Hand-over after the visit to a steel stockyard and fabricator.

They need a portable CNC plasma and flame cutter for plate, to replace marking out and hand cutting. We expect to sell 300 a year to shops like this. Price decides most of these orders, so it has to be a cheap product.

**The work**
- Cutting field 1,500 x 2,500 mm. Rapid travel 4,000 mm/min, flame cutting at 50 to 750 mm/min. Outlines within ±0.5 mm.
- The torch with its hoses weighs 2 kg. The plate's top lies 10 to 80 mm above the face that the machine stands on, and the torch must lift 10 mm clear of it. It must not sink if the power fails.
- Plates come in by crane over one long side. The machine may stand only along the other, and parked it must leave the table nearly clear. Behind it there is 2.2 m of free floor.

**Moving it**
- At most 100 kg in all, and nothing longer than 3.4 m, so that it fits their van. It may be bolted to the table.

**Connections**
- 230 V single phase.
- Oxygen at up to 15 bar, propane at up to 1 bar, now and then acetylene. Supply hoses have M16 x 1.5 nuts, left-hand for fuel (EN 560). Flashback arrestors are compulsory.
- Standard three-cone PNM and ANM cutting tips.
- Later they will add their own plasma source with a 35 mm torch. It needs a start contact and an arc-voltage input.

**Surroundings**
- Sparks, slag, grinding dust and radiant heat. One emergency stop must end both motion and gas.

**Our shop**
We are a sheet-metal and light machining shop. There is no money for moulds or casting dies at this number, and our blackening and phosphating baths take nothing over 2 m.

The designer's answer:

## What one-sided access does to the loads

The machine stands on one long side and reaches 1.5 m over the plate. I estimate the reaching arm with its gas parts at 15 kg, its centre 0.97 m out at full reach, and the torch and hoses at 2 kg, 1.88 m out. The moment about the track's middle is 9.81 × (15 × 0.97 + 2 × 1.88) ≈ 180 N m. This load case settles the track, the wheels and the bolting down.

| Choice | Taken | Alternative | Why it loses |
|---|---|---|---|
| Frame | one wide rail, cantilever | gantry on two rails | a second rail of this section adds about 44 kg and breaks the 100 kg limit; it also stands on the crane's side |
| Reach | beam slides through the carriage | fixed beam with a torch trolley | parked, it still lies across the whole plate |
| Guiding | V-wheels on round hardened shafts | recirculating-ball guides | they need a machined seat 3 m long, and slag gets into the balls |
| Torch lift | rack and worm gear motor | lead screw | needs a thrust bearing, a coupling and a cover for the screw |
| Gas valves | at the beam's torch end | at its inlet end | 2.1 m of 6 mm bore, about 60 ml of compressed oxygen, would blow on after each cut |

The sliding beam costs floor behind the rail: arrestors and cable reach about 1.95 m back. That leaves under 0.5 m to whatever bounds the 2.2 m of floor, and the drive can press a person against it with up to 540 N. Before release, a pressure-sensitive bumper behind the arrestors and the bend of their hoses must open the stop circuit, over two more cores in the beam's cable. Its six-pin plugs are full, so larger ones are needed. It must give way by more than the beam's stopping distance, which has to be measured.

## Holding the overhang down

The rail is a hollow extrusion 300 mm wide and 3,000 long. A 10 mm shaft is rolled into each edge, and the two are 298 mm apart. The moment gives a couple of 180 / 0.298 ≈ 605 N. With half of the moving 37 kg on each side, the pair of wheels away from the plate is lifted by about 420 N and the pair next to it pressed down by about 790 N. Plain rollers on top would lift off, but a V-groove holds both ways. Much of this load runs along the wheel axles, so the bought wheel's axial rating must be confirmed.

Unbolted, the machine tips. About the rail's foot on the plate's side, beam and torch give 155 N m, while rail and carriage (72 kg at 0.15 m) hold back only 106. M8 T-bolts in the foot slots take the difference, about 170 N on the lifted side.

The beam is a 40 x 60 mm extrusion with a shaft in its top and bottom. Four wheels grip it, 300 mm apart. In each set one wheel is on a fixed bush and three are on eccentrics of 1.5 mm throw: one squares or levels the axis, two take up the play.

The beam droops. Its plain box section has I ≈ 380,000 mm⁴. Over 1,730 mm of overhang, 48 N at the end gives 3.2 mm and the beam's own weight about 2.3 mm; its bending between the wheels adds about 1 mm. The rolled-in shafts may bring the total of 6.5 down to about 3.5 mm.

## Moving 37 kg at 4,000 mm/min

Carriage and beam each have a 1.2 N m stepper, a 5:1 planetary reducer and a 20-tooth, module 1 pinion. One motor turn moves 12.6 mm, so top speed needs 318 rpm and a full step is 0.063 mm. With 0.6 N m left at that speed, thrust is 0.6 × 5 × 0.9 / 0.010 = 270 N; the peak is 540 N. The carriage needs 37 N for 1 m/s², plus perhaps 50 N of friction.

The rail's rack is pushed against a rib of the extrusion as it is screwed down. The beam's rack has its teeth downward, away from falling dust. Its drive can sink 3 mm on slotted holes, so that the beam passes over the pinion, and is then raised into mesh.

Rubber buffers end both travels.

## A torch that stays where it is left

A 25 x 20 mm bar slides in two guides 118 mm apart, between fixed acetal pads and adjustable acetal gibs. The worm motor gives 0.5 N m on an 8 mm pitch radius, or 62 N. Torch, hoses, bar and rack weigh about 27 N. The worm locks without power. Two limit switches open near the ends of the 100 mm stroke. A resistor in the motor's feed limits the stalled torque to about 1 N m, which spares the gears if the nozzle meets the plate.

## Two supplies, three gas lines

Two 8 x 1 mm tubes run inside the beam. Oxygen uses copper; fuel uses stainless steel, because acetylene must not run in copper. Both are brazed into a brass inlet block and a brass manifold, so no screwed joint lies inside the beam. The silver brazing alloy, here and in the torch, is one that its maker approves for acetylene. The fuel inlet's sealing ring is aluminium, because the usual copper one would touch the gas. Five 6 mm vents low in its back let leaked propane out. Acetylene is lighter than air, so vents high in the back must be added for it. The manifold shares the oxygen between cutting and preheat. Each line has a normally closed solenoid valve, a needle valve and a hose to the torch, with a non-return valve at the hose's end.

## Supply, stop and cables

A 24 V, 200 W supply feeds a controller with a 7-inch screen, two drivers and our own relay board. The stop button drops two relays in series, and with them the drivers, the lift and all gas valves. The controller stays on. One cable trails to the beam's rear end and goes on inside it as two.

## Making 300 sets without moulds

| Pieces | Material | Process and what it asks |
|---|---|---|
| Rail, beam | 6063-T6 | extruded; slots, screw ports and shaft pockets come from the die |
| Shafts | hardened shaft steel | cut to length |
| Drive racks | C45 | toothed in one length; the beam's fits our bath, the rail's (2.7 m) is painted |
| Drive pinions | 16MnCr5 | turned, hobbed, case-hardened |
| Base plate, beam support | 6061-T6 | laser-cut; wheel seats bored in one set-up |
| Housing, rear panel, heat shield | DC01 | laser-cut, coated; housing folded and welded |
| End plates, motor mounts, stop brackets | S235 | laser-cut, some folded once |
| Wheel bushes | 11SMnPb30 | turned from hexagon bar |
| Scrapers, wiper frames, tube spacers | acetal | laser-cut sheet |
| Lifter body, guides, bar, flange, clamp | 6061-T6 | milled |
| Manifold, inlet block | C360 brass | milled, degreased |
| Torch body, nozzle nut | C360 brass | turned |

Motors, reducers, wheels, electrics other than the relay board, valves, fittings and tips are bought.

## Building and servicing it

1. Roll the shafts into the rail and fit the rack. Slide on the wheeled base, set its eccentrics, then close the ends.
2. Fit drives, drivers and the loaded tray. Lower the housing over them and add rear panel, wipers and heat shield.
3. Braze and leak-test the gas lines and slide them into the beam. Pass the beam through the carriage, set its wheels and raise its drive.
4. Fit valves, controller, lifter and torch. Test for leaks and earth.

With the controller lifted out, a hand reaches drivers, drives and the beam's eccentrics. The relay board is behind the rear panel.

## Check against the brief

| Target | Verdict |
|---|---|
| 1,500 x 2,500 mm | along, met: 2,540 between stops; across, not secured: 1,500 leaves nothing to spare for tolerances, so the rear stop bracket must move back a few millimetres |
| 4,000 mm/min; 50 to 750 cutting | met by calculation: 270 N of thrust at top speed against about 87 N |
| ±0.5 mm | missed at full reach on the plain-box sum: the beam's slope of 0.005 shifts the nozzle, 0.2 m below it, by about 1 mm. The cutting program must correct for this by reach, or the beam be stiffened. Then to be tested; the lifter's play alone may give 0.26 mm at the nozzle |
| 2 kg torch, held without power | met: 62 N against 27 N, worm self-locking |
| Plate top at 10 to 80 mm, 10 mm clear | to be tested at full reach: the upper switch stops the tip near 97 mm, and droop takes 3.5 to 6.5 mm of that, against 90 needed. At worst 0.5 mm is left, so the lifter must be mounted 5 mm higher; its lower switch, near 5 mm, allows that |
| Table clear when parked | met: about 130 mm over the field's edge |
| 2.2 m behind | missed until the bumper is worked out: the beam reaches about 1.95 m from the rail's middle; the bend of the supply hoses and the bumper's depth must fit in the 0.25 m left |
| 100 kg | estimated at 80 to 90 kg; to be weighed |
| 3.4 m | met: 3,036 mm over the buffer studs; the beam lies crosswise and must be drawn out for the van |
| 230 V | met: about 180 W |
| 15 bar oxygen, 1 bar fuel | leak test to be done; hoop stress in the oxygen tube is 1.5 × 6 / 2 = 4.5 MPa |
| Acetylene | met in the materials: stainless steel tube, aluminium sealing ring, brass with at most 63 % copper where 70 is the limit, and a brazing alloy approved for acetylene; the vents high in the beam's back are still to be added |
| Hose threads, arrestors | met: M16 x 1.5, left-hand for fuel, with an arrestor at each inlet |
| PNM and ANM tips | cone seat to be tested with bought tips |
| 35 mm plasma torch and signals | met: 35 mm clamp with a removable sleeve, two sockets |
| Stop ends motion and gas | met in the circuit; to be tested |
| Sparks and heat | shield 25 mm off the housing, wipers and scrapers; to be tested |
| Cheap | not costed; the price of a set at 300 a year, with its share of the extrusion dies, must be worked out before release |

These weak spots stay open. The steppers run open loop, and carriage and beam have no home switches, so a lost step goes unnoticed and can spoil an outline; both axes need home switches, to show it before the next cut. Flame cutting has no height sensing, so the operator corrects for the droop; a height sensor must be fitted unless the buyer agrees to that, so he must be asked. 
One more endangers people, and I can't accept it: the trailing cable lies on the floor and can be trodden on, and people can trip over it. No machine may be sold until a coiled cable, hung between the carriage and the beam's rear end, takes its place; its sag and pull must be tried over the whole 1.5 m of travel. The model still has this trailing cable, and it lacks the bumper and its two cores.

design.py (build123d, millimetres) builds the pieces and their assembly, and ends with product, the parts list, where each made piece names the folder of its shop programs. Its other words: bodies: what moves as one, the first standing still; joins: how the copies of a body hold; joints: a tree, each at 0 in the pose drawn; stops: copies that meet at the end of a range; couples: gears, screws, belts and cables; followers: pushed along until they touch; cables: drawn only; order: each copy with the way it comes from, and how far; show: about six seconds of the product at work; stands: false if it is held, hung or bolted down; mounted: what a wall, door or bench holds; yearly: how many are made in a year; spec: the ratings, loads, sizes and flows of such a product; drives: what moves each axis; tools: tool points with their payload; unit: two parts of one bought reducer or screw. Part 1 of 4:

FILE: design.py
"""Portable cantilever CNC flame and plasma cutter, 1500 x 2500 mm.

A carriage runs along one wide rail (y). A beam slides through the carriage (x)
and carries the gas valves and a torch lifter (z) at its right end.
"""

import math
from collections import namedtuple

from build123d import *


# ---------------------------------------------------------------- rail
RAIL_L = 3000
RAIL_END = 1000  # y of the far end
RAIL_W = 300
DECK = 110  # height of the rail's deck
RAIL_WALL = 3.4
RIDGE_W, RIDGE_H = 13, 4
ARCH_Z, ARCH_X, FOOT_W, FOOT_H = 70, 88, 25, 14.4  # hollow underside between the two feet
DECK_WEBS = (0, 30, 59)  # x of the knots of the zigzag webs
DECK_SLOT_X = 104
SIDE_SLOT_Z = 52  # takes splice plates on longer tracks
FOOT_SLOT_X = 137  # takes the M8 x 45 T-bolts that hold the rail down
DECK_SLOT = (6.2, 3, 12, 11.2)  # mouth, lip, width, depth: groove 6 for M5 slot nuts
BOLT_SLOT = (8.4, 4, 16, 11)  # for M8 T-bolts
RAIL_PORTS = [(126, DECK - 8), (134, 18.5), (0, DECK - 10)]  # M6 screw ports; the middle one takes the buffer's force
END_T = 5
EAR_W = 40

SHAFT_D = 10
SHAFT_SUNK = 1.2  # the shaft's middle lies this far inside the lips
RAIL_SHAFT_X = RAIL_W / 2 - SHAFT_SUNK
RAIL_SHAFT_Z = DECK - 7

MODULE = 1
RACK_SIDE = 15
RAIL_RACK_TEETH, BEAM_RACK_TEETH = 864, 552
RACK_BACK = 6.5  # from the screws to the rack's back
RACK_SHOULDER = (3, 1.5)  # the rail's rack is pushed against this rib as it is screwed down, so that it runs true to the left shaft
RACK_PITCH_LINE = RACK_SIDE - RACK_BACK - MODULE
RACK_SCREW_PITCH, RAIL_RACK_SCREWS, BEAM_RACK_SCREWS = 150, 18, 12
RACK_SINK_D = 11.2  # for ISO 10642 M5
BACKLASH = 0.05  # off each gear's teeth

BUFFER_D, BUFFER_H, BUFFER_STUD = 25, 30, 18  # squeezed by a stalled drive, it still leaves 25 for a finger

# ---------------------------------------------------------------- wheels
WHEEL_D, WHEEL_W, WHEEL_BORE, WHEEL_HUB = 30, 14, 8, 12.5
WHEEL_VEE = 10  # radius of the apex of the 90 degree groove
WHEEL_REACH = WHEEL_VEE + SHAFT_D / math.sqrt(2)  # from the axle to the shaft's middle
BUSH_AF, BUSH_L, BUSH_NOSE = 19, 19, 2
SEAT_D, SEAT_DEPTH, SEAT_LEAD, SEAT_THROUGH = 14, 7.5, 0.4, 11.5
SPIGOT_D, SPIGOT_L = 13.96, 7
BUSH_BORE = 8.1
ECCENTRIC = 1.5  # covers the rail's width tolerance to EN 12020-2
WHEEL_STAND = BUSH_L + WHEEL_W / 2

# ---------------------------------------------------------------- carriage
CASE_W, CASE_L, CASE_T, CASE_R = 366, 400, 1.5, 1.5
SKIRT_Z = DECK + 8
LEDGE_Z, LEDGE_L = SKIRT_Z + 157, 46
SLOPE, SLOPE_L = 24, 206
TOP_Y = LEDGE_L + SLOPE_L * math.cos(math.radians(SLOPE))
TOP_Z = LEDGE_Z + SLOPE_L * math.sin(math.radians(SLOPE))
CASE_PROFILE = [(0, SKIRT_Z), (0, LEDGE_Z), (LEDGE_L, LEDGE_Z), (TOP_Y, TOP_Z), (CASE_L, TOP_Z), (CASE_L, SKIRT_Z)]
NOTCH_W, NOTCH_H = 30, 10  # lets the rack through
CASE_SCREWS_Y = (100, 200, 300)

BASE_Z = RAIL_SHAFT_Z + WHEEL_STAND
CASE_PLAY = 0.8  # of the welded and coated housing over the base
BASE_T, BASE_W, BASE_L = 10, CASE_W - 2 * CASE_T - CASE_PLAY, CASE_L - 2 * CASE_T - CASE_PLAY
FLOOR_Z = BASE_Z + BASE_T
RAIL_WHEELS = [(s * (RAIL_SHAFT_X + WHEEL_REACH), y) for s in (-1, 1) for y in (60, CASE_L - 60)]
BLOCK_SIDE, BLOCK_H, BLOCK_PITCH = 25, 41, 13
SCRAPER_T, SCRAPER_W, SCRAPER_H = 3, 31, 30
BLOCK_X = (BASE_W - BLOCK_SIDE) / 2
BLOCKS = [(s * BLOCK_X, y) for y in (SCRAPER_T + BLOCK_SIDE / 2, CASE_L - SCRAPER_T - BLOCK_SIDE / 2) for s in (-1, 1)]

BEAM_Y, BEAM_Z = 255, DECK + 103
SUPPORT_Y = BEAM_Y + WHEEL_STAND
SUPPORT_T, SUPPORT_W, SUPPORT_UP = 12, BASE_W, 64  # its ends back up the side walls where the beam's buffers strike
SUPPORT_WINDOW = (200, 64, 12)  # width, height, corner: lets the cooling air through
SUPPORT_SCREWS_X = (-140, -47, 47, 140)
DOWELS_X, DOWEL_D, DOWEL_L = (-75, 75), 5, 20
BEAM_WHEEL_X = 150

# ---------------------------------------------------------------- the two stepper drives
PINION_TEETH = 20
PINION_R = MODULE * PINION_TEETH / 2
PINION_FACE, PINION_HUB_D, PINION_HUB_L, PINION_BORE = 13, 17, 11.5, 8
PINION_L = PINION_HUB_L + PINION_FACE
PINION_STAND = 8  # from the reducer's face to the hub
KEY_W, KEY_L, KEY_AT, KEY_FLOOR, KEYWAY_TOP = 2, 16, 20, 2.8, 5  # DIN 6885 A 2 x 2 x 16
NEMA_SIDE, NEMA_HOLES, NEMA_PILOT = 56.4, 47.14, 38.1  # NEMA 23 face
STEPPER_L, STEPPER_FRONT, STEPPER_REAR, STEPPER_SHAFT = 56, 5, 14, 6.35
REDUCER_L, REDUCER_OUT, REDUCTION = 53, 30, 5
MOUNT_T, MOUNT_PLAY = 5, 3  # motor plates and bracket; the slots' travel sets the rail's mesh
MESH_DROP = 3  # the beam's drive sinks so far in its slots, clear of the rack, while the beam goes in
PLATE_L, PLATE_W, PLATE_SLOTS = 100, 70, (80, 44)
BASE_WINDOW = (62, 60, 6.5)
RAIL_PINION = (-DECK_SLOT_X + RACK_PITCH_LINE + PINION_R, 175)
BEAM_PINION_X = 100
BEAM_PINION_Z = BEAM_Z - RACK_PITCH_LINE - PINION_R
BRACKET_W, BRACKET_FOOT, BRACKET_UP, BRACKET_SLOTS = 100, 48, 36, (80, 35)
BRACKET_GAP, BRACKET_GAP_R = 58, 4  # the reducer hangs in this fork

# ---------------------------------------------------------------- controller, stop button, shield
PANEL_W, PANEL_H, PANEL_T = 298, 200, 4
PANEL_BACK = (270, 170, 45)
PANEL_SCREWS = (284, 184)  # with the controller lifted out, a hand reaches drivers, drives and eccentrics
PANEL_TERMINAL = (-75, 55)  # its supply
PANEL_SOCKETS = [(-15, 20), (45, 20)]  # 25-pin sockets for the relays and for the drivers
SCREEN, SCREEN_AT = (160, 94), (-44, 30)
KEY_COLUMNS, KEY_TOP, KEY_STEP, KEY_ROWS, KEY_CAP = (60, 79, 98, 123), 66, 22, 6, (14, 16)
SOFT_KEYS, SOFT_KEYS_AT, SOFT_KEY_STEP = 6, (-20, -60), 21
MENU_KEYS, MENU_Y, MENU_KEY_STEP, MENU_KEY_CAP = 8, -27, 16.5, (14, 7)
USB_AT, USB_SIZE = (-106, -60), (14.5, 7, 12)
STOP_AT = (114, LEDGE_L / 2, LEDGE_Z)
STOP_D, STOP_HEAD, STOP_RISE, STOP_TRAVEL = 16, 30, 27, 4

SHIELD_T, SHIELD_GAP = 2, 25
SHIELD_OUTLINE = [(-10, SKIRT_Z + 27), (CASE_L + 5, SKIRT_Z + 27), (CASE_L + 5, SKIRT_Z + 249), (229, SKIRT_Z + 249), (-10, SKIRT_Z + 174)]
SHIELD_POSTS = [(15, SKIRT_Z + 49), (15, SKIRT_Z + 145), (229, SKIRT_Z + 225), (385, SKIRT_Z + 219), (385, SKIRT_Z + 49)]
WIPER_T, WIPER_SIZE, WIPER_SCREWS, WIPER_SHIFT = 8, (108, 96), (95, 80), -3
PASSAGE = (63, 76, 8)  # for the beam, in each side wall

# ---------------------------------------------------------------- electrics
TRAY_T, TRAY_W, TRAY_FOOT, TRAY_H, TRAY_GAP = 2, 278, 52, 212, 20  # a socket spanner passes its edges to the beam wheels' nuts
TRAY_Y = SUPPORT_Y + SUPPORT_T + TRAY_GAP
TRAY_SCREWS = [(x, TRAY_Y + TRAY_FOOT - 9) for x in (-120, 0, 120)]
TRAY_BRACES = [(x, BEAM_Z + SUPPORT_UP - 7) for x in (-110, 85)]
SUPPLY_AT, SUPPLY_SIZE, SUPPLY_HOLES = (-30, FLOOR_Z + 68), (215, 115, 30), (150, 50)
SUPPLY_PITCH, SUPPLY_WAYS = 9.5, 9
FILTER_AT, FILTER_SIZE, FILTER_HOLES = (115, FLOOR_Z + 151), (45, 50, 28), 62
GROMMET_AT, GROMMET_HOLE = (45, FLOOR_Z + 173), 40
BOARD_AT, BOARD_SIZE, BOARD_T, BOARD_STAND = (-60, FLOOR_Z + 174), (152, 70), 1.6, 8
BOARD_HOLES = [(x, y) for x in (-71, 0, 71) for y in (-30, 30)]
BOARD_PLUG_H = 10
BOARD_PLUGS = {"J1": (59, 27), "J2": (45, 27), "J3": (17, 27), "J4": (-28, 27), "J7": (-54, 27), "J5": (24, -27), "J6": (-34, -27)}
DRIVERS_AT, DRIVER_SIZE, DRIVER_HOLES = [(-107, 74), (-10, 74)], (118, 75.5, 34), 112
FAN_AT, FAN_SIDE, FAN_T, FAN_HOLES = (-50, SKIRT_Z + 112), 80, 25, 71.5
MAT_FRAME, MAT_FRAME_T, MAT_T = 86, 9, 6  # the fan's dust filter
INLET_AT, INLET_CUT, INLET_HOLES = (120, SKIRT_Z + 112), (27.5, 47.5), 40  # IEC C14
RELEASE_AT, RELEASE_D = (60, SKIRT_Z + 190), 20
EARTH_AT, SIDE_EARTH_AT = (145, SKIRT_Z + 72), (370, SKIRT_Z + 97)  # studs of the rear panel and of the housing
REAR_Z, REAR_SIZE, REAR_WINDOW = SKIRT_Z + 133, (356, 208, 4), (320, 190, 5)
REAR_SCREWS = [(x, REAR_Z + z) for x in (-169, 169) for z in (-90, 0, 90)]
BEAM_SOCKET_AT, PLASMA_SOCKET_AT, ARC_SOCKET_AT = [(x, SKIRT_Z + 72) for x in (-150, 25, 60)]
SOCKET_D, SOCKET_HOLE = 12, 12.2  # GX12

# ---------------------------------------------------------------- beam
BEAM_L = 2150
BEAM_END = 680  # x of the right end
BEAM_W, BEAM_H = 40, 60
BEAM_WALL, BEAM_PAD = 4.5, (8, 12)  # pads inside its front and back take the threads
BEAM_SHAFT_Z = BEAM_H / 2 - SHAFT_SUNK
BEAM_BOSS_R = 8.5  # the wall round each shaft
BEAM_SHAFT_L = BEAM_L - 100  # they end before the manifold
BEAM_PORTS = [(sy * 14.5, sz * 24.5) for sy in (-1, 1) for sz in (-1, 1)]  # M4 screw ports
BEAM_RACK_X = BEAM_PINION_X + 141 * MODULE * math.pi  # right end of the rack
RAIL_RACK_Y = RAIL_PINION[1] + 208 * MODULE * math.pi  # far end of the rack
BEAM_IN, BEAM_OUT = -332, 1168
ANGLE_T, ANGLE_W, ANGLE_FOOT, ANGLE_UP, ANGLE_BUFFER, ANGLE_SCREWS = END_T, 30, 48, 33, 20, (24, 40)  # stop brackets
WIPER_X, SHIELD_X = CASE_W / 2 + WIPER_T, CASE_W / 2 + SHIELD_GAP + SHIELD_T  # their outer faces
ANGLES = [(SHIELD_X - BEAM_IN + BUFFER_H, 1), (-WIPER_X - BEAM_OUT - BUFFER_H, -1)]  # x of the heel, and the way that the foot points
CAP_T = 2  # the beam's end plates
TAIL_SOCKET, HEAD_SOCKET, HEAD_GLAND = (7.5, 0), (5, 10), (2, -9.5)  # in the beam's end plates

# ---------------------------------------------------------------- gas
GAS_Y = -7  # from the beam's middle
VALVES_X = [600 + 35 * k for k in range(3)]  # cutting oxygen, preheat oxygen, fuel
MANIFOLD_L, MANIFOLD_H, MANIFOLD_OVER = 100, 24, 2
MANIFOLD_X = BEAM_END + MANIFOLD_OVER - MANIFOLD_L / 2
MANIFOLD_SCREWS = [(VALVES_X[1] + s * 17.5, 8.5) for s in (-1, 1)]
GALLERY_Z, GALLERY_SEAL = 10, (8.2, 12, 1)  # DIN 7603
TUBE_D, TUBE_WALL, TUBE_R, TUBE_Z, TUBE_SOCKET = 8, 1, 12, 12.5, 7
BRAZE_GAP = 0.1  # on the diameter
HOLLOW_PLAY, HOLLOW_R = 0.5, 5  # of inlet block and tube spacers in the beam
SCREW_NOTCH, CABLE_NOTCH_W = (-16.5, 8), 17  # y and radius of their notch for the rack's screws, and width of that for the cables
GAS_BLOCK_L, GAS_BOSS_D, GAS_BOSS_H = 17, 14, 4
GAS_FLOAT = 1  # the inlet block stands off its plate, so that tubes and beam can grow unequally
TUBE_BAYS, TUBE_SPACER_T, TUBE_GRIP = 5, 5, 0.2
VENT_D, VENT_Z = 6, -16  # low in the back of each bay, because propane sinks
UNION_SEAL = (10.2, 14, 1)  # DIN 7603
TUBE_SLOT_W = 9
NIPPLE_HEX, NIPPLE_STUD, UNION_L = 6, 8, 10  # M10 x 1 studs, M12 x 1.25 unions
RISER_H, SWIVEL_H, SWIVEL_AF = 10, 6, 19  # M16 x 1.5 cone unions, so that no valve has to turn beside its neighbour
SOLENOID_SIDE, SOLENOID_H = 22, 28
NEEDLE_H, KNOB_Z, KNOB_D, NEEDLE_LIFT = 36, 15, 22, 2
HOSE_D, TAIL_L = 12, 31

# ---------------------------------------------------------------- lifter
LUG_X, LUG_L, LUG_H, LUG_T = 622, 120, 50, 8
LUG_SCREWS_X = (637, 664)
LIFTER_X, LIFTER_W, LIFTER_D, LIFTER_H = 708, 68, 46, 128
LIFTER_Y = BEAM_Y - BEAM_W / 2 - LUG_T  # its back
LIFTER_Z = BEAM_Z + 13  # its middle
LIFTER_FRONT = LIFTER_Y - LIFTER_D
LIFTER_BOLTS = [(711, 0, 8), (726, -16, 5)]  # x, z from the beam and thread of the pivot screw and of the screw that locks it upright
CHANNEL_W, CHANNEL_D = 58, 33
COVER_T = 3
GUIDE_T, GUIDE_PLAY = 10, 0.03  # the play as the gibs are set
PAD_D, PAD_T, PAD_STEM, PAD_GRIP = 7, 1.5, (3, 2.4), 0.08  # fixed pads, before the bar and on its left
PAD_X, PAD_Y = 8, -5.5  # from the bar's middle
GIB_L, GIB_PLAY, GIB_SCREW_L = 6, 0.05, 20  # gibs, behind the bar and on its right
COVER_SCREWS = (49, LIFTER_H - GUIDE_T)
LIFT = 50  # up and down
TORCH_X, TORCH_Y = 711, 135
BAR_W, BAR_D, BAR_L = 25, 20, 309
BAR_Y = LIFTER_FRONT + 4 + BAR_D / 2
DOG_D, DOG_L, DOG_IN, DOG_Y = 8, 24, 12, BAR_Y - 3
LIFT_MODULE, LIFT_TEETH, LIFT_RACK_TEETH = 0.8, 20, 82
LIFT_R = LIFT_MODULE * LIFT_TEETH / 2
LIFT_AXIS = (BAR_Y + BAR_D / 2 + 1 + LIFT_R, LIFTER_Z + 4)  # y and z of the pinion
LIFT_RACK_T, LIFT_RACK_H, LIFT_RACK_BACK = 10, 12, 5.2
LIFT_RACK_L = LIFT_RACK_TEETH * LIFT_MODULE * math.pi
LIFT_RACK_Y = LIFT_AXIS[0] - LIFT_R + LIFT_MODULE - LIFT_RACK_H + LIFT_RACK_BACK  # its screws
LIFT_RACK_Z = LIFT_AXIS[1] - 26 * LIFT_MODULE * math.pi  # its lower end
LIFT_RACK_SCREWS = [LIFT_RACK_L / 2 + k * 80 for k in (-1, 0, 1)]
LIFT_SINK_D, LIFT_SINK = 6, 3.5
TUNNEL_D, BEARING_D, BEARING_L, JOURNAL_D = 19, 10, 6, 5.97  # the pinion's room and its sintered bush
FLANGE_T, FLANGE_BORE = 12, 15
FLANGE_BOX = ((-31, -28), (17, 34))  # corners in y and z, from the pinion's axis
FLANGE_SCREWS = [(-24, 25), (-24, -8), (7, -21)]
MOTOR_SCREWS = [(y, z) for y in (-9, 9) for z in (-8, 25)]  # M3 holes of the 46 x 32 worm gear motor
MOTOR_X = LIFTER_X + LIFTER_W / 2 + FLANGE_T
GRUB_AT = 8  # set screws, from the motor's face
LIFT_HUB_D, LIFT_STEM_D, LIFT_FACE = 13, 10, 13
LIFT_STEPS = (2, 18, MOTOR_X - TORCH_X + BAR_W / 2 - 1.5, 73.5, 79.5)  # hub, stem, teeth, journal and end, from the motor's face
SWITCH_Y = DOG_Y + DOG_D / 2 + 11.75  # holes of the limit switches
SWITCH_Z, SWITCH_HOLES, SWITCH_T = LIFT - 4.8, 6.5, 5.8
LEAD_HOLE = (LIFTER_FRONT + 29, LIFTER_Z - 30)

# ---------------------------------------------------------------- torch
CLAMP_Z, CLAMP_T, CLAMP_STEP = LIFTER_Z - LIFTER_H / 2 - LIFT - 2, 18, 3  # its top face
CLAMP_R, CLAMP_BORE, CLAMP_EAR, CLAMP_ARM_W, CLAMP_SLIT = 23, 35, 14, 26, 2
BAR_Z = CLAMP_Z - CLAMP_STEP  # its lower end
BARREL_D, SLEEVE_LIP, SLEEVE_LIP_D, SLEEVE_LEAD = 30, 2, 40, 0.6
HEAD_D, HEAD_H, BARREL_L = 42, 34, 21
HEAD_AF, FLATS_H = 36, 12  # a second spanner holds the torch here while the nozzle is changed
TORCH_Z = CLAMP_Z  # the foot of the nozzle's cone
PORT_R, PORT_DEPTH = 11.5, 12
PORT_ANGLES = (210, 330, 90)  # cutting oxygen, preheat oxygen, fuel
CONE_D, CONE_ANGLE, CONE_LANDS = 18, 30, [(1, 3.5), (7.5, 10), (14, 17)]  # three-cone seat of nozzle-mix tips, PNM and ANM
CHAMBER_D, CHAMBER_TOP = 8, 22  # the cutting oxygen's, above the cone
PASSAGE_D, TORCH_PLUG_D, TORCH_PLUG_L = 3, 4, 5
NOZZLE_L, NOZZLE_D, NOZZLE_TIP, NOZZLE_FLANGE = 59, 15, 11, (20, 4)
NUT_D, NUT_PITCH, NUT_THREAD_L, NUT_RELIEF = 22, 1.5, 13, 3  # M22 x 1.5
NUT_AF, NUT_HEX_L = 27, 26

# ---------------------------------------------------------------- helpers
UP, DOWN, LEFT, RIGHT, FRONT, BACK = (0, 0, 1), (0, 0, -1), (-1, 0, 0), (1, 0, 0), (0, -1, 0), (0, 1, 0)
ON = (Align.CENTER, Align.CENTER, Align.MIN)
UNDER = (Align.CENTER, Align.CENTER, Align.MAX)
PITCH = {2: 0.4, 3: 0.5, 4: 0.7, 5: 0.8, 6: 1, 8: 1.25}
CLEAR = {2: 2.4, 3: 3.4, 4: 4.5, 5: 5.5, 6: 6.6, 8: 9}
CLINCH_HOLE = {4: 5.4, 5: 6.4}
STANDOFF_D = 4.2
EDGE = 0.5  # chamfer of turned ends
PIN_GRIP = 0.02  # a pressed pin's hole is reamed so much under size
POINT = 0.3  # height of a 118 degree drill point, in diameters

Bore = namedtuple("Bore", "at along d depth tap pitch length ream flat", defaults=(0, 0, 0, 0, False))


def tapped(at, along, size, length, through=False, pitch=None):
    """A metric thread of that length, in a core hole that goes on past the tap's tip."""
    pitch = pitch or PITCH[size]
    return Bore(at, along, round(size - pitch, 2), length + (3 + through) * pitch, size, pitch, length + 2 * pitch * through)


def reamed(at, along, d, length):
    return Bore(at, along, round(d - 0.2, 1), length + 0.5, ream=d, length=length)


def frame(at, z=UP, x=None):
    """A place: its origin, and the ways of its z and x."""
    return Location(Plane(origin=at, z_dir=z, x_dir=x or (BACK if abs(Vector(z).X) > 0.9 else RIGHT if not Vector(z).X else None)))


def corners(pitch, at=(0, 0)):
    return [(at[0] + sx * pitch[0] / 2, at[1] + sy * pitch[1] / 2) for sx in (-1, 1) for sy in (-1, 1)]


def polar(r, degrees):
    return r * math.cos(math.radians(degrees)), r * math.sin(math.radians(degrees))


def outline(points, plane=Plane.XY):
    """A polygon as a sketch, whichever way its points run."""
    turn = sum(a[0] * b[1] - a[1] * b[0] for a, b in zip(points, [*points[1:], points[0]]))
    with BuildSketch(plane) as sketch:
        Polygon(*(points if turn > 0 else points[::-1]), align=None)
    return sketch.sketch


def half_section(*points):
    """Half of a turned piece's section, as (radius, z)."""
    return outline(points, Plane.XZ)


def slug_profile(d, length):
    """A short cylinder on z = 0, from the lead-in at its top downward."""
    return [(d / 2 - EDGE, length), (d / 2, length - EDGE), (d / 2, 0)]


def bores(holes):
    """The metal that drills, taps and reamers take out."""
    tools = []
    for h in holes:
        r, wide = h.d / 2, (h.tap or h.ream) / 2
        mouth = [(wide, -1), (wide, h.length), (r, h.length)] if wide else [(r, -1)]
        with BuildPart() as tool:
            revolve(half_section((0, -1), *mouth, (r, h.depth), (0, h.depth + (0 if h.flat else POINT * h.d))), Axis.Z)
        tools.append(frame(h.at, h.along) * tool.part)
    return tools


def inner_line(points, t):
    """The line that runs t to the right of a line of corners."""
    ways = [(Vector(*b) - Vector(*a)).normalized() for a, b in zip(points, points[1:])]
    sides = [Vector(w.Y, -w.X) for w in ways]
    shifts = [(a + b) / (1 + a.dot(b)) for a, b in zip([sides[0], *sides], [*sides, sides[-1]])]
    return [(p[0] + t * s.X, p[1] + t * s.Y) for p, s in zip(points, shifts)]


def turns_right(a, b, c):
    return (b[0] - a[0]) * (c[1] - b[1]) - (b[1] - a[1]) * (c[0] - b[0]) < 0


def near(vertices, point):
    return vertices.sort_by_distance((*point, 0))[0]


def bent_section(points, t, r):
    """A sheet of thickness t to the right of a line of corners, bent to the inside radius r, in the yz plane."""
    inner = inner_line(points, t)
    with BuildSketch(Plane.YZ) as sketch:
        add(outline([*points, *inner[::-1]]))
        for k in range(1, len(points) - 1):
            right = turns_right(*points[k - 1:k + 2])
            fillet(near(sketch.vertices(), inner[k]), r if right else r + t)
            fillet(near(sketch.vertices(), points[k]), r + t if right else r)
    return sketch.sketch


def spur_outline(m, teeth, plane):
    """Involute teeth of 20 degrees; one of them points along x."""
    pitch_r, angle = m * teeth / 2, math.radians(20)
    base, root, tip = pitch_r * math.cos(angle), pitch_r - 1.25 * m, pitch_r + m
    involute = lambda a: math.tan(a) - a
    half = lambda r: math.degrees((math.pi * m / 2 - BACKLASH) / (2 * pitch_r) + involute(angle) - involute(math.acos(min(base / r, 1))))
    radii = [base + (tip - base) * (k / 5) ** 1.5 for k in range(6)]
    with BuildSketch(plane) as sketch:
        with BuildLine():
            for k in range(teeth):
                mid, step = 360 * k / teeth, 360 / teeth
                for s in (-1, 1):
                    Line(polar(root, mid + s * half(base)), polar(base, mid + s * half(base)))
                    Spline(*[polar(r, mid + s * half(r)) for r in radii])
                ThreePointArc(polar(tip, mid - half(tip)), polar(tip, mid), polar(tip, mid + half(tip)))
                ThreePointArc(polar(root, mid + half(base)), polar(root, mid + step / 2), polar(root, mid + step - half(base)))
        make_face()
    return sketch.sketch


def rack_outline(m, teeth, back, height):
    """A rack along x with its teeth toward y, ending in the middle of a gap."""
    pitch, tip, lean = math.pi * m, height - back, math.tan(math.radians(20))
    thick = (pitch / 2 - BACKLASH) / 2
    crest, foot, root = thick - m * lean, thick + 1.25 * m * lean, tip - 2.25 * m
    flanks = [((k + 0.5) * pitch + dx, y) for k in range(teeth) for dx, y in ((-foot, root), (-crest, tip), (crest, tip), (foot, root))]
    return outline([(0, -back), (0, root), *flanks, (teeth * pitch, root), (teeth * pitch, -back)])


def tee_slot(size, at, angle):
    """A T-slot that opens at a point, toward y as turned by the angle, and the wall round it."""
    mouth, lip, width, depth = size
    place = Location(at, angle)
    half = [(mouth / 2, 1), (mouth / 2, -lip), (width / 2, -lip), (width / 2, -depth)]
    side, floor = width / 2 + RAIL_WALL, -depth - RAIL_WALL
    return place * outline([*half, *[(-x, y) for x, y in half[::-1]]]), place * outline([(-side, 0), (-side, floor), (side, floor), (side, 0)])


# ================================================================ rail
RAIL_SHAPE = [(0, DECK), (RAIL_W / 2 - RIDGE_W, DECK), (RAIL_W / 2 - RIDGE_W, DECK + RIDGE_H), (RAIL_W / 2, DECK + RIDGE_H), (RAIL_W / 2, 0),
              (RAIL_W / 2 - FOOT_W, 0), (RAIL_W / 2 - FOOT_W, FOOT_H), (ARCH_X, ARCH_Z), (0, ARCH_Z)]
RAIL_SCREWS = sorted({(s * x, z) for s in (-1, 1) for x, z in RAIL_PORTS})
RAIL_HOLES = [tapped((x, z, end), way, 6, 15) for end, way in ((0, UP), (RAIL_L, DOWN)) for x, z in RAIL_SCREWS]


def rail_section():
    slots = [tee_slot(DECK_SLOT, (DECK_SLOT_X, DECK), 0), tee_slot(BOLT_SLOT, (RAIL_W / 2, SIDE_SLOT_Z), -90), tee_slot(BOLT_SLOT, (FOOT_SLOT_X, 0), 180)]
    high, low = DECK - RAIL_WALL / 2, ARCH_Z + RAIL_WALL / 2
    knots = [(x, low if k % 2 else high) for k, x in enumerate((*DECK_WEBS, ARCH_X))]
    webs = [*zip(knots, knots[1:]), (knots[-1], (DECK_SLOT_X - 4, DECK - 13)), (knots[-1], (RAIL_W / 2 - 13, SIDE_SLOT_Z + 8))]
    with BuildSketch() as section:
        add(outline(RAIL_SHAPE))
        add(outline(inner_line([*RAIL_SHAPE[:1], (RAIL_W / 2, DECK), *RAIL_SHAPE[4:]], RAIL_WALL)), mode=Mode.SUBTRACT)
        add([wall for _, wall in slots])
        for a, b in webs:
            SlotCenterPoint(((a[0] + b[0]) / 2, (a[1] + b[1]) / 2), b, RAIL_WALL - 0.2)
        with Locations((RAIL_SHAFT_X, RAIL_SHAFT_Z)):
            Circle(SHAFT_D / 2 + RAIL_WALL)
        with Locations(*RAIL_PORTS):
            Circle(2.5 + RAIL_WALL)
        add(outline(RAIL_SHAPE), mode=Mode.INTERSECT)
        add([slot for slot, _ in slots], mode=Mode.SUBTRACT)
        fillet([near(section.vertices(), p) for p in RAIL_SHAPE[1:-1]], 1)
        with Locations((RAIL_SHAFT_X, RAIL_SHAFT_Z)):
            Circle(SHAFT_D / 2, mode=Mode.SUBTRACT)
        for port, way in zip(RAIL_PORTS, (-1, 1, -1)):  # each port opens into the hollow
            with Locations(port):
                Circle(2.5, mode=Mode.SUBTRACT)
                with Locations((0, way * 4)):
                    Rectangle(3, 5, mode=Mode.SUBTRACT)
        mirror(about=Plane.YZ)
        with Locations((-DECK_SLOT_X - RACK_BACK, DECK)):
            Rectangle(*RACK_SHOULDER, align=(Align.MAX, Align.MIN))
    return section.sketch


def make_rail(section=None):
    with BuildPart() as rail:
        extrude(section or rail_section(), RAIL_L, dir=UP)
        add(bores(RAIL_HOLES), mode=Mode.SUBTRACT)
    return rail.part


def guide_shaft(length):
    with BuildPart() as shaft:
        Cylinder(SHAFT_D / 2, length, align=ON)
        chamfer(shaft.edges().filter_by(GeomType.CIRCLE), EDGE)
    return shaft.part


def make_rail_shaft():
    return guide_shaft(RAIL_L)


def make_beam_shaft():
    return guide_shaft(BEAM_SHAFT_L)


def rack_screws(teeth, screws):
    return [(teeth * MODULE * math.pi / 2 + (k - (screws - 1) / 2) * RACK_SCREW_PITCH, 0) for k in range(screws)]


RAIL_RACK_SPOTS, BEAM_RACK_SPOTS = rack_screws(RAIL_RACK_TEETH, RAIL_RACK_SCREWS), rack_screws(BEAM_RACK_TEETH, BEAM_RACK_SCREWS)


def drive_rack(teeth, screws):
    with BuildPart() as rack:
        extrude(rack_outline(MODULE, teeth, RACK_BACK, RACK_SIDE), RACK_SIDE)
        with Locations(*[(x, y, RACK_SIDE) for x, y in screws]):
            CounterSinkHole(CLEAR[5] / 2, RACK_SINK_D / 2, counter_sink_angle=90)
    return rack.part


def make_rail_rack():
    return drive_rack(RAIL_RACK_TEETH, RAIL_RACK_SPOTS)


def make_beam_rack():
    return drive_rack(BEAM_RACK_TEETH, BEAM_RACK_SPOTS)


BUFFER_Z = BASE_Z + BASE_T / 2


def make_rail_end_plate():
    ear = [(0, BUFFER_Z + 14), (EAR_W / 2, BUFFER_Z + 14), (EAR_W / 2 + 12, DECK)]
    with BuildPart() as plate:
        with BuildSketch() as face:
            add(outline([*ear, *RAIL_SHAPE[1:]]))
            fillet([near(face.vertices(), p) for p in (*ear[1:], RAIL_SHAPE[-2])], 6)
            fillet([near(face.vertices(), p) for p in RAIL_SHAPE[1:6]], 1)
            add(tee_slot(BOLT_SLOT, (FOOT_SLOT_X, 0), 180)[0], mode=Mode.SUBTRACT)  # the T-bolts enter here
            mirror(about=Plane.YZ)
            with Locations(*RAIL_SCREWS, (0, BUFFER_Z)):
                Circle(CLEAR[6] / 2, mode=Mode.SUBTRACT)
        extrude(amount=END_T)
    return plate.part


# ================================================================ running gear
BUSH_CORNER = BUSH_AF / math.sqrt(3)
SPIGOT_PROFILE = [(SPIGOT_D / 2 - EDGE, -SPIGOT_L), (SPIGOT_D / 2, EDGE - SPIGOT_L), (SPIGOT_D / 2, 0), (BUSH_CORNER + EDGE, 0)]
BUSH_NOSE_PROFILE = [(SPIGOT_D / 2, BUSH_L), (SPIGOT_D / 2, BUSH_L - BUSH_NOSE), (BUSH_CORNER + EDGE, BUSH_L - BUSH_NOSE)]


def axle_bush(offset):
    """Stands a wheel off its plate. With an offset bore, a spanner on the hexagon takes up the wheel's play."""
    with BuildPart() as bush:
        revolve(half_section((0, -SPIGOT_L), *SPIGOT_PROFILE, *BUSH_NOSE_PROFILE[::-1], (0, BUSH_L)), Axis.Z)
        with BuildSketch():
            RegularPolygon(BUSH_CORNER, 6)
        extrude(amount=BUSH_L, both=True, mode=Mode.INTERSECT)
        with Locations((offset, 0, BUSH_L)):
            Hole(BUSH_BORE / 2)
    return bush.part


def make_wheel_bush():
    return axle_bush(0)


def make_eccentric_bush():
    return axle_bush(ECCENTRIC)


BRACKET_Y = BEAM_Y - BEAM_W / 2 - 1 - PINION_L - PINION_STAND  # the reducer's face
PLATE_SCREWS = corners(PLATE_SLOTS, RAIL_PINION)
BRACKET_SCREWS = [(BEAM_PINION_X + s * BRACKET_SLOTS[0] / 2, BRACKET_Y - BRACKET_SLOTS[1]) for s in (-1, 1)]
DRIVER_SCREWS = [(x, y + s * DRIVER_HOLES / 2) for x, y in DRIVERS_AT for s in (-1, 1)]
BLOCK_SCREWS = [(x, y + s * BLOCK_PITCH / 2) for x, y in BLOCKS for s in (-1, 1)]
SUPPORT_MID = SUPPORT_Y + SUPPORT_T / 2
BASE_HOLES = [
    *[Bore((x, y, BASE_T), DOWN, CLEAR[4], BASE_T + 1) for x, y in BLOCK_SCREWS],
    *[Bore((x, SUPPORT_MID, BASE_T), DOWN, CLEAR[6], BASE_T + 1) for x in SUPPORT_SCREWS_X],
    *[tapped((x, y, BASE_T), DOWN, 5, BASE_T, True) for x, y in PLATE_SCREWS + BRACKET_SCREWS],
    *[tapped((x, y, BASE_T), DOWN, 4, BASE_T, True) for x, y in DRIVER_SCREWS + TRAY_SCREWS],
    *[reamed((x, SUPPORT_MID, BASE_T), DOWN, DOWEL_D - PIN_GRIP, BASE_T + 1) for x in DOWELS_X],
    *[tapped((s * BASE_W / 2, y, BASE_T / 2), (-s, 0, 0), 4, 11) for s in (-1, 1) for y in CASE_SCREWS_Y],
]


def wheel_seats(places, z, along):
    """Bored seats of the wheel bushes, with a lead-in. The axle screw passes on through the plate."""
    r, through = SEAT_D / 2, SEAT_THROUGH / 2
    with BuildPart() as seat:
        revolve(half_section((0, -1), (r + SEAT_LEAD + 1, -1), (r, SEAT_LEAD), (r, SEAT_DEPTH), (through, SEAT_DEPTH), (through, 2 * SEAT_DEPTH), (0, 2 * SEAT_DEPTH)), Axis.Z)
    return [frame((x, y, z), along) * seat.part for x, y in places]


def make_base_plate():
    with BuildPart() as plate:
        with BuildSketch():
            with Locations((0, CASE_L / 2)):
                RectangleRounded(BASE_W, BASE_L, 3)
            with Locations(RAIL_PINION):
                RectangleRounded(*BASE_WINDOW, mode=Mode.SUBTRACT)
        extrude(amount=BASE_T)
        add(wheel_seats(RAIL_WHEELS, 0, UP), mode=Mode.SUBTRACT)
        add(bores(BASE_HOLES), mode=Mode.SUBTRACT)
    return plate.part


SUPPORT_DOWN = BEAM_Z - FLOOR_Z
BEAM_WHEELS = [(s * BEAM_WHEEL_X, up * (BEAM_SHAFT_Z + WHEEL_REACH)) for up in (-1, 1) for s in (1, -1)]
SUPPORT_HOLES = [
    *[tapped((x, -SUPPORT_DOWN, SUPPORT_T / 2), BACK, 6, 13) for x in SUPPORT_SCREWS_X],
    *[reamed((x, -SUPPORT_DOWN, SUPPORT_T / 2), BACK, DOWEL_D + 0.03, DOWEL_L - BASE_T + 1) for x in DOWELS_X],
    *[tapped((x, z - BEAM_Z, 0), UP, 4, SUPPORT_T, True) for x, z in TRAY_BRACES],
]


def make_beam_support():
    with BuildPart() as support:
        with BuildSketch() as face:
            with Locations((0, (SUPPORT_UP - SUPPORT_DOWN) / 2)):
                Rectangle(SUPPORT_W, SUPPORT_UP + SUPPORT_DOWN)
            fillet(face.vertices().group_by(Axis.Y)[-1], 3)
            RectangleRounded(*SUPPORT_WINDOW, mode=Mode.SUBTRACT)
        extrude(amount=SUPPORT_T)
        add(wheel_seats(BEAM_WHEELS, SUPPORT_T, DOWN), mode=Mode.SUBTRACT)
        add(bores(SUPPORT_HOLES), mode=Mode.SUBTRACT)
    return support.part


BLOCK_HOLES = [*[tapped((0, s * BLOCK_PITCH / 2, 0), DOWN, 4, 12) for s in (-1, 1)], tapped((0, -BLOCK_SIDE / 2, -WHEEL_STAND), BACK, 4, 10)]


def make_corner_block():
    with BuildPart() as block:
        Box(BLOCK_SIDE, BLOCK_SIDE, BLOCK_H, align=UNDER)
        add(bores(BLOCK_HOLES), mode=Mode.SUBTRACT)
    return block.part


def make_scraper():
    """Pushes slag off the shaft ahead of the wheel."""
    with BuildPart() as scraper:
        with BuildSketch():
            with Locations((-2, -1)):
                RectangleRounded(SCRAPER_W, SCRAPER_H, 1.5)
            with Locations((RAIL_SHAFT_X - BLOCK_X, 0)):
                Circle(SHAFT_D / 2 + 0.4, mode=Mode.SUBTRACT)
            SlotCenterToCenter(2 * ECCENTRIC, CLEAR[4], mode=Mode.SUBTRACT)  # it is set to the shaft, like the wheel
        extrude(amount=SCRAPER_T)
    return scraper.part


# ================================================================ drives
PINION_HOLES = [tapped((-PINION_HUB_D / 2, 0, PINION_HUB_L / 2), RIGHT, 4, (PINION_HUB_D - PINION_BORE) / 2 + 1, True)]
PINION_GROUND, PINION_LEAD = PINION_BORE + 0.01, 0.4  # the bore, H7
HUB_PROFILE = [(PINION_HUB_D / 2 - EDGE, 0), (PINION_HUB_D / 2, EDGE), (PINION_HUB_D / 2, PINION_HUB_L)]


def make_pinion():
    r = PINION_GROUND / 2
    with BuildPart() as pinion:
        revolve(half_section((0, 0), *HUB_PROFILE, (0, PINION_HUB_L)), Axis.Z)
        extrude(spur_outline(MODULE, PINION_TEETH, Plane.XY.offset(PINION_HUB_L)), PINION_FACE, dir=UP)
        revolve(half_section((0, 0), (r + PINION_LEAD, 0), (r, PINION_LEAD), (r, PINION_L), (0, PINION_L)), Axis.Z, mode=Mode.SUBTRACT)
        Box(KEYWAY_TOP, KEY_W, PINION_L, align=(Align.MIN, Align.CENTER, Align.MIN), mode=Mode.SUBTRACT)
        add(bores(PINION_HOLES), mode=Mode.SUBTRACT)
    return pinion.part


def motor_plate_outline():
    with BuildSketch() as face:
        RectangleRounded(PLATE_L, PLATE_W, 5)
        Circle(NEMA_PILOT / 2 + 0.15, mode=Mode.SUBTRACT)  # NEMA 23 pilot
        with Locations(*corners((NEMA_HOLES, NEMA_HOLES))):
            Circle(CLEAR[5] / 2, mode=Mode.SUBTRACT)
    return face.sketch


def make_motor_plate():
    with BuildPart() as plate:
        with BuildSketch():
            add(motor_plate_outline())
            with Locations(*corners(PLATE_SLOTS)):
                SlotCenterToCenter(MOUNT_PLAY, CLEAR[5], mode=Mode.SUBTRACT)
        extrude(amount=MOUNT_T)
    return plate.part


MESH_HOLES = [tapped((x, y, MOUNT_T), DOWN, 5, MOUNT_T, True) for x, y in corners(PLATE_SLOTS)]


def make_mesh_plate():
    """Carries the beam's drive up and down the bracket. Its screws face the controller's opening, so the mesh is set with the beam in place."""
    with BuildPart() as plate:
        extrude(motor_plate_outline(), MOUNT_T)
        add(bores(MESH_HOLES), mode=Mode.SUBTRACT)
    return plate.part


BRACKET_AXIS = BEAM_PINION_Z - FLOOR_Z
BRACKET_PROFILE = [(0, BRACKET_AXIS + BRACKET_UP), (0, 0), (-BRACKET_FOOT, 0)]
BRACKET_R = 6


def make_motor_bracket():
    with BuildPart() as bracket:
        extrude(bent_section(BRACKET_PROFILE, MOUNT_T, BRACKET_R), BRACKET_W / 2, both=True)
        with BuildSketch(Plane.XZ):
            with Locations((0, BRACKET_AXIS - MESH_DROP - BRACKET_GAP / 2)):
                RectangleRounded(BRACKET_GAP, 2 * BRACKET_GAP, BRACKET_GAP_R, align=(Align.CENTER, Align.MIN))
            with Locations(*corners(PLATE_SLOTS, (0, BRACKET_AXIS))):
                SlotCenterToCenter(2 * MESH_DROP, CLEAR[5], rotation=90)
        extrude(amount=MOUNT_T, mode=Mode.SUBTRACT)
        with Locations(*[(s * BRACKET_SLOTS[0] / 2, -BRACKET_SLOTS[1], MOUNT_T) for s in (-1, 1)]):
            Hole(CLEAR[5] / 2, MOUNT_T)
    return bracket.part


# ================================================================ housing
PANEL = frame((0, (LEDGE_L + TOP_Y) / 2, (LEDGE_Z + TOP_Z) / 2), (0, -math.sin(math.radians(SLOPE)), math.cos(math.radians(SLOPE))))
WIPER_AT = (BEAM_Y + WIPER_SHIFT, BEAM_Z)
SHIELD_BUFFER = (BEAM_Y + BEAM_W / 2 + ANGLE_BUFFER, BEAM_Z)


def make_housing():
    with BuildPart() as housing:
        extrude(bent_section(CASE_PROFILE, CASE_T, CASE_R), CASE_W / 2, both=True)
        with Locations((-DECK_SLOT_X, CASE_L / 2, SKIRT_Z)):
            Box(NOTCH_W, CASE_L, NOTCH_H, align=ON, mode=Mode.SUBTRACT)
        with BuildSketch(Plane(PANEL)):
            RectangleRounded(PANEL_BACK[0] + 2, PANEL_BACK[1] + 2, 5)
            with Locations(*corners(PANEL_SCREWS)):
                Circle(CLINCH_HOLE[4] / 2)
        extrude(amount=-CASE_T - 1, mode=Mode.SUBTRACT)
        with Locations(STOP_AT):
            Hole(STOP_D / 2 + 0.1, CASE_T + 1)
        with BuildSketch(Plane.XZ.offset(-CASE_L)):
            with Locations((0, REAR_Z)):
                RectangleRounded(*REAR_WINDOW)
            with Locations(*REAR_SCREWS):
                Circle(CLINCH_HOLE[4] / 2)
        extrude(amount=CASE_T + 1, mode=Mode.SUBTRACT)
    return housing.part


def make_rear_panel():
    """Comes off for the relay board, its fuse and the supply. It is drawn in the carriage's x and z."""
    with BuildPart() as panel:
        with BuildSketch():
            with Locations((0, REAR_Z)):
                RectangleRounded(*REAR_SIZE)
            with BuildSketch(mode=Mode.SUBTRACT):
                with Locations(*REAR_SCREWS):
                    Circle(CLEAR[4] / 2 + 0.25)
                with Locations(BEAM_SOCKET_AT, PLASMA_SOCKET_AT, ARC_SOCKET_AT):
                    Circle(SOCKET_HOLE / 2)
                with Locations(RELEASE_AT):
                    Circle(RELEASE_D / 2)
                with Locations(EARTH_AT):
                    Circle(CLEAR[5] / 2)
                with Locations(INLET_AT):
                    RectangleRounded(*INLET_CUT, 2)
                    with GridLocations(INLET_HOLES, 0, 2, 1):
                        Circle(CLEAR[3] / 2)
                with Locations(*corners((FAN_HOLES, FAN_HOLES), FAN_AT)):
                    Circle(CLEAR[4] / 2)
                for row in range(-4, 5):  # the fan's grille
                    with Locations((FAN_AT[0], FAN_AT[1] + 8 * row)):
                        SlotOverall(round(2 * math.sqrt(37 ** 2 - (8 * row) ** 2)), 5)
        extrude(amount=CASE_T)
    return panel.part


def side_outline():
    """A side wall lies inside the end of the housing, in the carriage's y and z."""
    inner = inner_line(CASE_PROFILE, CASE_T)
    with BuildSketch() as side:
        add(outline(inner))
        for k in range(1, len(inner) - 1):
            fillet(near(side.vertices(), inner[k]), CASE_R if turns_right(*inner[k - 1:k + 2]) else CASE_R + CASE_T)
        with Locations((BEAM_Y - RACK_SIDE / 2, BEAM_Z)):
            RectangleRounded(*PASSAGE, mode=Mode.SUBTRACT)
        with Locations(*corners(WIPER_SCREWS, WIPER_AT)):
            Circle(CLINCH_HOLE[4] / 2, mode=Mode.SUBTRACT)
        with Locations(*[(y, BUFFER_Z) for y in CASE_SCREWS_Y]):
            Circle(CLEAR[4] / 2 + 0.25, mode=Mode.SUBTRACT)
    return side.sketch


def make_left_side():
    with BuildPart() as side:
        with BuildSketch():
            add(side_outline())
            with Locations((100, BEAM_Z)):  # the cooling air leaves past the drivers
                with GridLocations(66, 12, 2, 6):
                    SlotOverall(56, 5, mode=Mode.SUBTRACT)
        extrude(amount=CASE_T)
    return side.part


def make_right_side():
    with BuildPart() as side:
        with BuildSketch():
            add(side_outline())
            with Locations(*SHIELD_POSTS):
                Circle(CLINCH_HOLE[5] / 2, mode=Mode.SUBTRACT)
            with Locations(SIDE_EARTH_AT):
                Circle(CLEAR[5] / 2, mode=Mode.SUBTRACT)
        extrude(amount=CASE_T)
    return side.part


def make_heat_shield():
    with BuildPart() as shield:
        with BuildSketch() as face:
            add(outline(SHIELD_OUTLINE))
            fillet(face.vertices(), 4)
            with Locations((BEAM_Y - RACK_SIDE / 2, BEAM_Z)):
                RectangleRounded(*PASSAGE, mode=Mode.SUBTRACT)
            with Locations(SHIELD_BUFFER):
                Circle(CLEAR[6] / 2, mode=Mode.SUBTRACT)
            with Locations(*SHIELD_POSTS):
                Circle(CLEAR[5] / 2, mode=Mode.SUBTRACT)
        extrude(amount=SHIELD_T)
    return shield.part


WIPER_HOLES = [Bore((x, y, WIPER_T), DOWN, 5, WIPER_T + 0.5) for x, y in corners(WIPER_SCREWS, (WIPER_SHIFT, 0))]  # the play lets it centre on the beam


def make_wiper_frame():
    """Follows the beam, its shafts and its rack, and keeps sparks out of the carriage."""
    gap = 0.6
    with BuildPart() as wiper:
        with BuildSketch():
            with Locations((WIPER_SHIFT, 0)):
                RectangleRounded(*WIPER_SIZE, 4)
            Rectangle(BEAM_W + 2 * gap, BEAM_H + 2 * gap, mode=Mode.SUBTRACT)
            with GridLocations(0, 2 * BEAM_SHAFT_Z, 1, 2):
                Circle(SHAFT_D / 2 + gap, mode=Mode.SUBTRACT)
            with Locations((-(BEAM_W + RACK_SIDE) / 2, RACK_BACK - RACK_SIDE / 2)):
                Rectangle(RACK_SIDE + 2 * gap, RACK_SIDE + 2 * gap, mode=Mode.SUBTRACT)
        extrude(amount=WIPER_T)
        add(bores(WIPER_HOLES), mode=Mode.SUBTRACT)
    return wiper.part


TRAY_PROFILE = [(TRAY_Y + TRAY_FOOT, FLOOR_Z), (TRAY_Y, FLOOR_Z), (TRAY_Y, FLOOR_Z + TRAY_H)]
FILTER_SCREWS = [(FILTER_AT[0], FILTER_AT[1] + s * FILTER_HOLES / 2) for s in (-1, 1)]


def make_tray():
    with BuildPart() as tray:
        extrude(bent_section(TRAY_PROFILE, TRAY_T, TRAY_T), TRAY_W / 2, both=True)
        with BuildSketch(Plane.XZ.offset(-TRAY_Y)):
            with Locations(*TRAY_BRACES, *corners(SUPPLY_HOLES, SUPPLY_AT), *FILTER_SCREWS):
                Circle(CLEAR[4] / 2)
            with Locations(*[(BOARD_AT[0] + x, BOARD_AT[1] + y) for x, y in BOARD_HOLES]):
                Circle(STANDOFF_D / 2)
            with Locations(GROMMET_AT):
                Circle(GROMMET_HOLE / 2)
        extrude(amount=-TRAY_T, mode=Mode.SUBTRACT)
        with Locations(*[(x, y, FLOOR_Z + TRAY_T) for x, y in TRAY_SCREWS]):
            Hole(CLEAR[4] / 2 + 0.25, TRAY_T)
    return tray.part


def make_relay_board():
    with BuildPart() as board:
        with BuildSketch():
            Rectangle(*BOARD_SIZE)
            with Locations(*BOARD_HOLES):
                Circle(1.6, mode=Mode.SUBTRACT)
        extrude(amount=BOARD_T)
    return board.part


# ================================================================ beam, with its origin in the middle of its right end
ANGLE_SCREWS_X = [heel + way * x for heel, way in ANGLES for x in ANGLE_SCREWS]
BAY_L = BEAM_L / TUBE_BAYS
BEAM_HOLES = [
    *[tapped((BEAM_RACK_X - x - BEAM_END, -BEAM_W / 2, 0), BACK, 5, BEAM_PAD[0], True) for x, _ in BEAM_RACK_SPOTS],
    *[tapped((x - BEAM_END, -BEAM_W / 2, 0), BACK, 6, BEAM_PAD[0], True) for x in LUG_SCREWS_X],
    *[tapped((x - BEAM_END, BEAM_W / 2, 0), FRONT, 5, BEAM_PAD[0], True) for x in ANGLE_SCREWS_X],
    *[tapped((x - BEAM_END, y, BEAM_H / 2), DOWN, 4, BEAM_WALL + 2, True) for x, y in MANIFOLD_SCREWS],
    *[tapped((end, y, z), way, 4, 12) for end, way in ((0, LEFT), (-BEAM_L, RIGHT)) for y, z in BEAM_PORTS],
    Bore((-BEAM_L, *TAIL_SOCKET), RIGHT, 15.8, 12),  # clears the pad from behind the socket
    *[Bore((-(k + 0.5) * BAY_L, BEAM_W / 2, VENT_Z), FRONT, VENT_D, BEAM_WALL + 0.5) for k in range(TUBE_BAYS)],
]
TUBE_SLOT_END, TUBE_SLOT_DEPTH = VALVES_X[1] - BEAM_END - 2, 10.5

def beam_section():
    with BuildSketch(Plane.YZ) as section:
        RectangleRounded(BEAM_W, BEAM_H, 1.5)
        Rectangle(BEAM_W - 2 * BEAM_WALL, BEAM_H - 2 * BEAM_WALL, mode=Mode.SUBTRACT)
        with GridLocations(BEAM_W - BEAM_PAD[0], 0, 2, 1):
            RectangleRounded(*BEAM_PAD, 1)
        with GridLocations(0, 2 * BEAM_SHAFT_Z, 1, 2):
            Circle(BEAM_BOSS_R)
        with Locations(*BEAM_PORTS):
            Circle(4.2)
        RectangleRounded(BEAM_W, BEAM_H, 1.5, mode=Mode.INTERSECT)
        with GridLocations(0, 2 * BEAM_SHAFT_Z, 1, 2):
            Circle(SHAFT_D / 2, mode=Mode.SUBTRACT)
        for y, z in BEAM_PORTS:  # each port opens into the hollow
            with Locations(Location((y, z), math.degrees(math.atan2(-z / abs(z), -y / abs(y))))):
                Circle((4 - PITCH[4]) / 2, mode=Mode.SUBTRACT)
                Rectangle(5, 2, align=(Align.MIN, Align.CENTER), mode=Mode.SUBTRACT)
    return section.sketch


def make_beam(section=None):
    with BuildPart() as beam:
        extrude(section or beam_section(), BEAM_L, dir=LEFT)
        with BuildSketch(Plane.XY.offset(BEAM_H / 2)):  # the gas tubes rise through this slot
            SlotCenterPoint((0, GAS_Y), (TUBE_SLOT_END, GAS_Y), TUBE_SLOT_W)
        extrude(amount=TUBE_SLOT_DEPTH, both=True, mode=Mode.SUBTRACT)
        add(bores(BEAM_HOLES), mode=Mode.SUBTRACT)
    return beam.part


GAS_INLETS = [(GAS_Y, TUBE_Z), (GAS_Y, -TUBE_Z)]  # oxygen above, fuel below


def beam_end_plate(sockets, bosses=()):
    with BuildPart() as plate:
        with BuildSketch():
            RectangleRounded(BEAM_W, BEAM_H, 1.5)
            with Locations(*BEAM_PORTS):
                Circle(CLEAR[4] / 2, mode=Mode.SUBTRACT)
            with Locations(*sockets):
                Circle(SOCKET_HOLE / 2, mode=Mode.SUBTRACT)
            for boss in bosses:
                with Locations(boss):
                    Circle(GAS_BOSS_D / 2 + 0.15, mode=Mode.SUBTRACT)
        extrude(amount=CAP_T)
    return plate.part


def make_inlet_plate():
    return beam_end_plate([TAIL_SOCKET], GAS_INLETS)


def make_head_plate():
    return beam_end_plate([HEAD_SOCKET, HEAD_GLAND])


ANGLE_PROFILE = [(ANGLE_FOOT, 0), (0, 0), (0, ANGLE_UP)]
ANGLE_HOLES = [*[Bore((0, y, ANGLE_T), DOWN, CLEAR[5], ANGLE_T + 0.5) for y in ANGLE_SCREWS], Bore((0, 0, ANGLE_BUFFER), BACK, CLEAR[6], ANGLE_T + 0.5)]


def make_stop_bracket():
    with BuildPart() as bracket:
        extrude(bent_section(ANGLE_PROFILE, ANGLE_T, ANGLE_T), ANGLE_W / 2, both=True)
        add(bores(ANGLE_HOLES), mode=Mode.SUBTRACT)
    return bracket.part


# ================================================================ gas
GAS_BLOCK_X = BEAM_END - BEAM_L + GAS_FLOAT
TUBE_START = GAS_BLOCK_X + GAS_BLOCK_L - TUBE_SOCKET
OXYGEN_TUBE = (VALVES_X[1] - TUBE_START, BEAM_H / 2 + TUBE_SOCKET - TUBE_Z)  # run and rise
FUEL_TUBE = (VALVES_X[2] - TUBE_START, BEAM_H / 2 + TUBE_SOCKET + TUBE_Z)


def gas_tube(run, rise):
    with BuildPart() as tube:
        with BuildLine() as path:
            FilletPolyline((0, 0, 0), (run, 0, 0), (run, 0, rise), radius=TUBE_R)
        with BuildSketch(Plane.YZ):
            Circle(TUBE_D / 2)
            Circle(TUBE_D / 2 - TUBE_WALL, mode=Mode.SUBTRACT)
        sweep(path=path.line)
    return tube.part


def make_oxygen_tube():
    return gas_tube(*OXYGEN_TUBE)


def make_fuel_tube():
    """Of stainless steel: the machine burns propane, but with an ANM tip also acetylene, which must not run in copper."""
    return gas_tube(*FUEL_TUBE)


def gas_port(at, along=DOWN):
    """M10 x 1 with a flat floor."""
    return Bore(at, along, 9, PORT_DEPTH, 10, 1, PORT_DEPTH - 2, flat=True)


def tube_socket(at, along):
    return Bore(at, along, TUBE_D + BRAZE_GAP, TUBE_SOCKET, flat=True)


def hollow_outline():
    """What slides through the beam, in the beam's y and z."""
    with BuildSketch() as shape:
        RectangleRounded(BEAM_W - 2 * (BEAM_WALL + HOLLOW_PLAY), 2 * (BEAM_SHAFT_Z - BEAM_BOSS_R - HOLLOW_PLAY), HOLLOW_R)
        with Locations((SCREW_NOTCH[0], 0)):
            Circle(SCREW_NOTCH[1], mode=Mode.SUBTRACT)
        SlotCenterPoint((BEAM_W / 2, 0), TAIL_SOCKET, CABLE_NOTCH_W, mode=Mode.SUBTRACT)
    return shape.sketch


GAS_BLOCK_PORTS = [hole for y, z in GAS_INLETS for hole in (gas_port((y, z, -GAS_BOSS_H), UP), Bore((y, z, -GAS_BOSS_H), UP, 5, GAS_BOSS_H + GAS_BLOCK_L - TUBE_SOCKET + 1))]
GAS_BLOCK_SOCKETS = [tube_socket((y, z, GAS_BLOCK_L), DOWN) for y, z in GAS_INLETS]


def make_inlet_block():
    """Brazed to both tubes and leak-tested with them before they go into the beam. Its bosses carry the screwed joints out into the open."""
    with BuildPart() as block:
        extrude(hollow_outline(), GAS_BLOCK_L)
        with Locations(*GAS_INLETS):
            Cylinder(GAS_BOSS_D / 2, GAS_BOSS_H, align=UNDER)
        for tool in bores(GAS_BLOCK_PORTS + GAS_BLOCK_SOCKETS):
            add(tool, mode=Mode.SUBTRACT)
    return block.part


TUBE_SPACER_HOLES = [Bore((y, z, TUBE_SPACER_T), DOWN, TUBE_D - TUBE_GRIP, TUBE_SPACER_T + 0.5) for y, z in GAS_INLETS]


def make_tube_spacer():
    """Holds the tubes off each other, the cables and the rack's screws."""
    with BuildPart() as spacer:
        extrude(hollow_outline(), TUBE_SPACER_T)
        add(bores(TUBE_SPACER_HOLES), mode=Mode.SUBTRACT)
    return spacer.part


MANIFOLD_TOP = [
    *[gas_port((x - MANIFOLD_X, GAS_Y, MANIFOLD_H)) for x in VALVES_X],
    *[Bore((x - MANIFOLD_X, GAS_Y, MANIFOLD_H), DOWN, 5, MANIFOLD_H - (GALLERY_Z - 1 if k == 0 else TUBE_SOCKET - 2)) for k, x in enumerate(VALVES_X)],
    *[Bore((x - MANIFOLD_X, y, MANIFOLD_H), DOWN, CLEAR[4], MANIFOLD_H + 0.5) for x, y in MANIFOLD_SCREWS],
]
MANIFOLD_UNDER = [tube_socket((x - MANIFOLD_X, GAS_Y, 0), UP) for x in VALVES_X[1:]]
MANIFOLD_END = [  # the gallery shares the oxygen between two valves
    Bore((-MANIFOLD_L / 2, GAS_Y, GALLERY_Z), RIGHT, 7, 11, 8, 1, 9.5),
    Bore((-MANIFOLD_L / 2, GAS_Y, GALLERY_Z), RIGHT, 4.5, VALVES_X[1] - MANIFOLD_X + MANIFOLD_L / 2),
]


def make_manifold():
    with BuildPart() as manifold:
        with BuildSketch():
            RectangleRounded(MANIFOLD_L, BEAM_W, 2)
        extrude(amount=MANIFOLD_H)
        for tool in bores(MANIFOLD_TOP + MANIFOLD_UNDER + MANIFOLD_END):
            add(tool, mode=Mode.SUBTRACT)
    return manifold.part
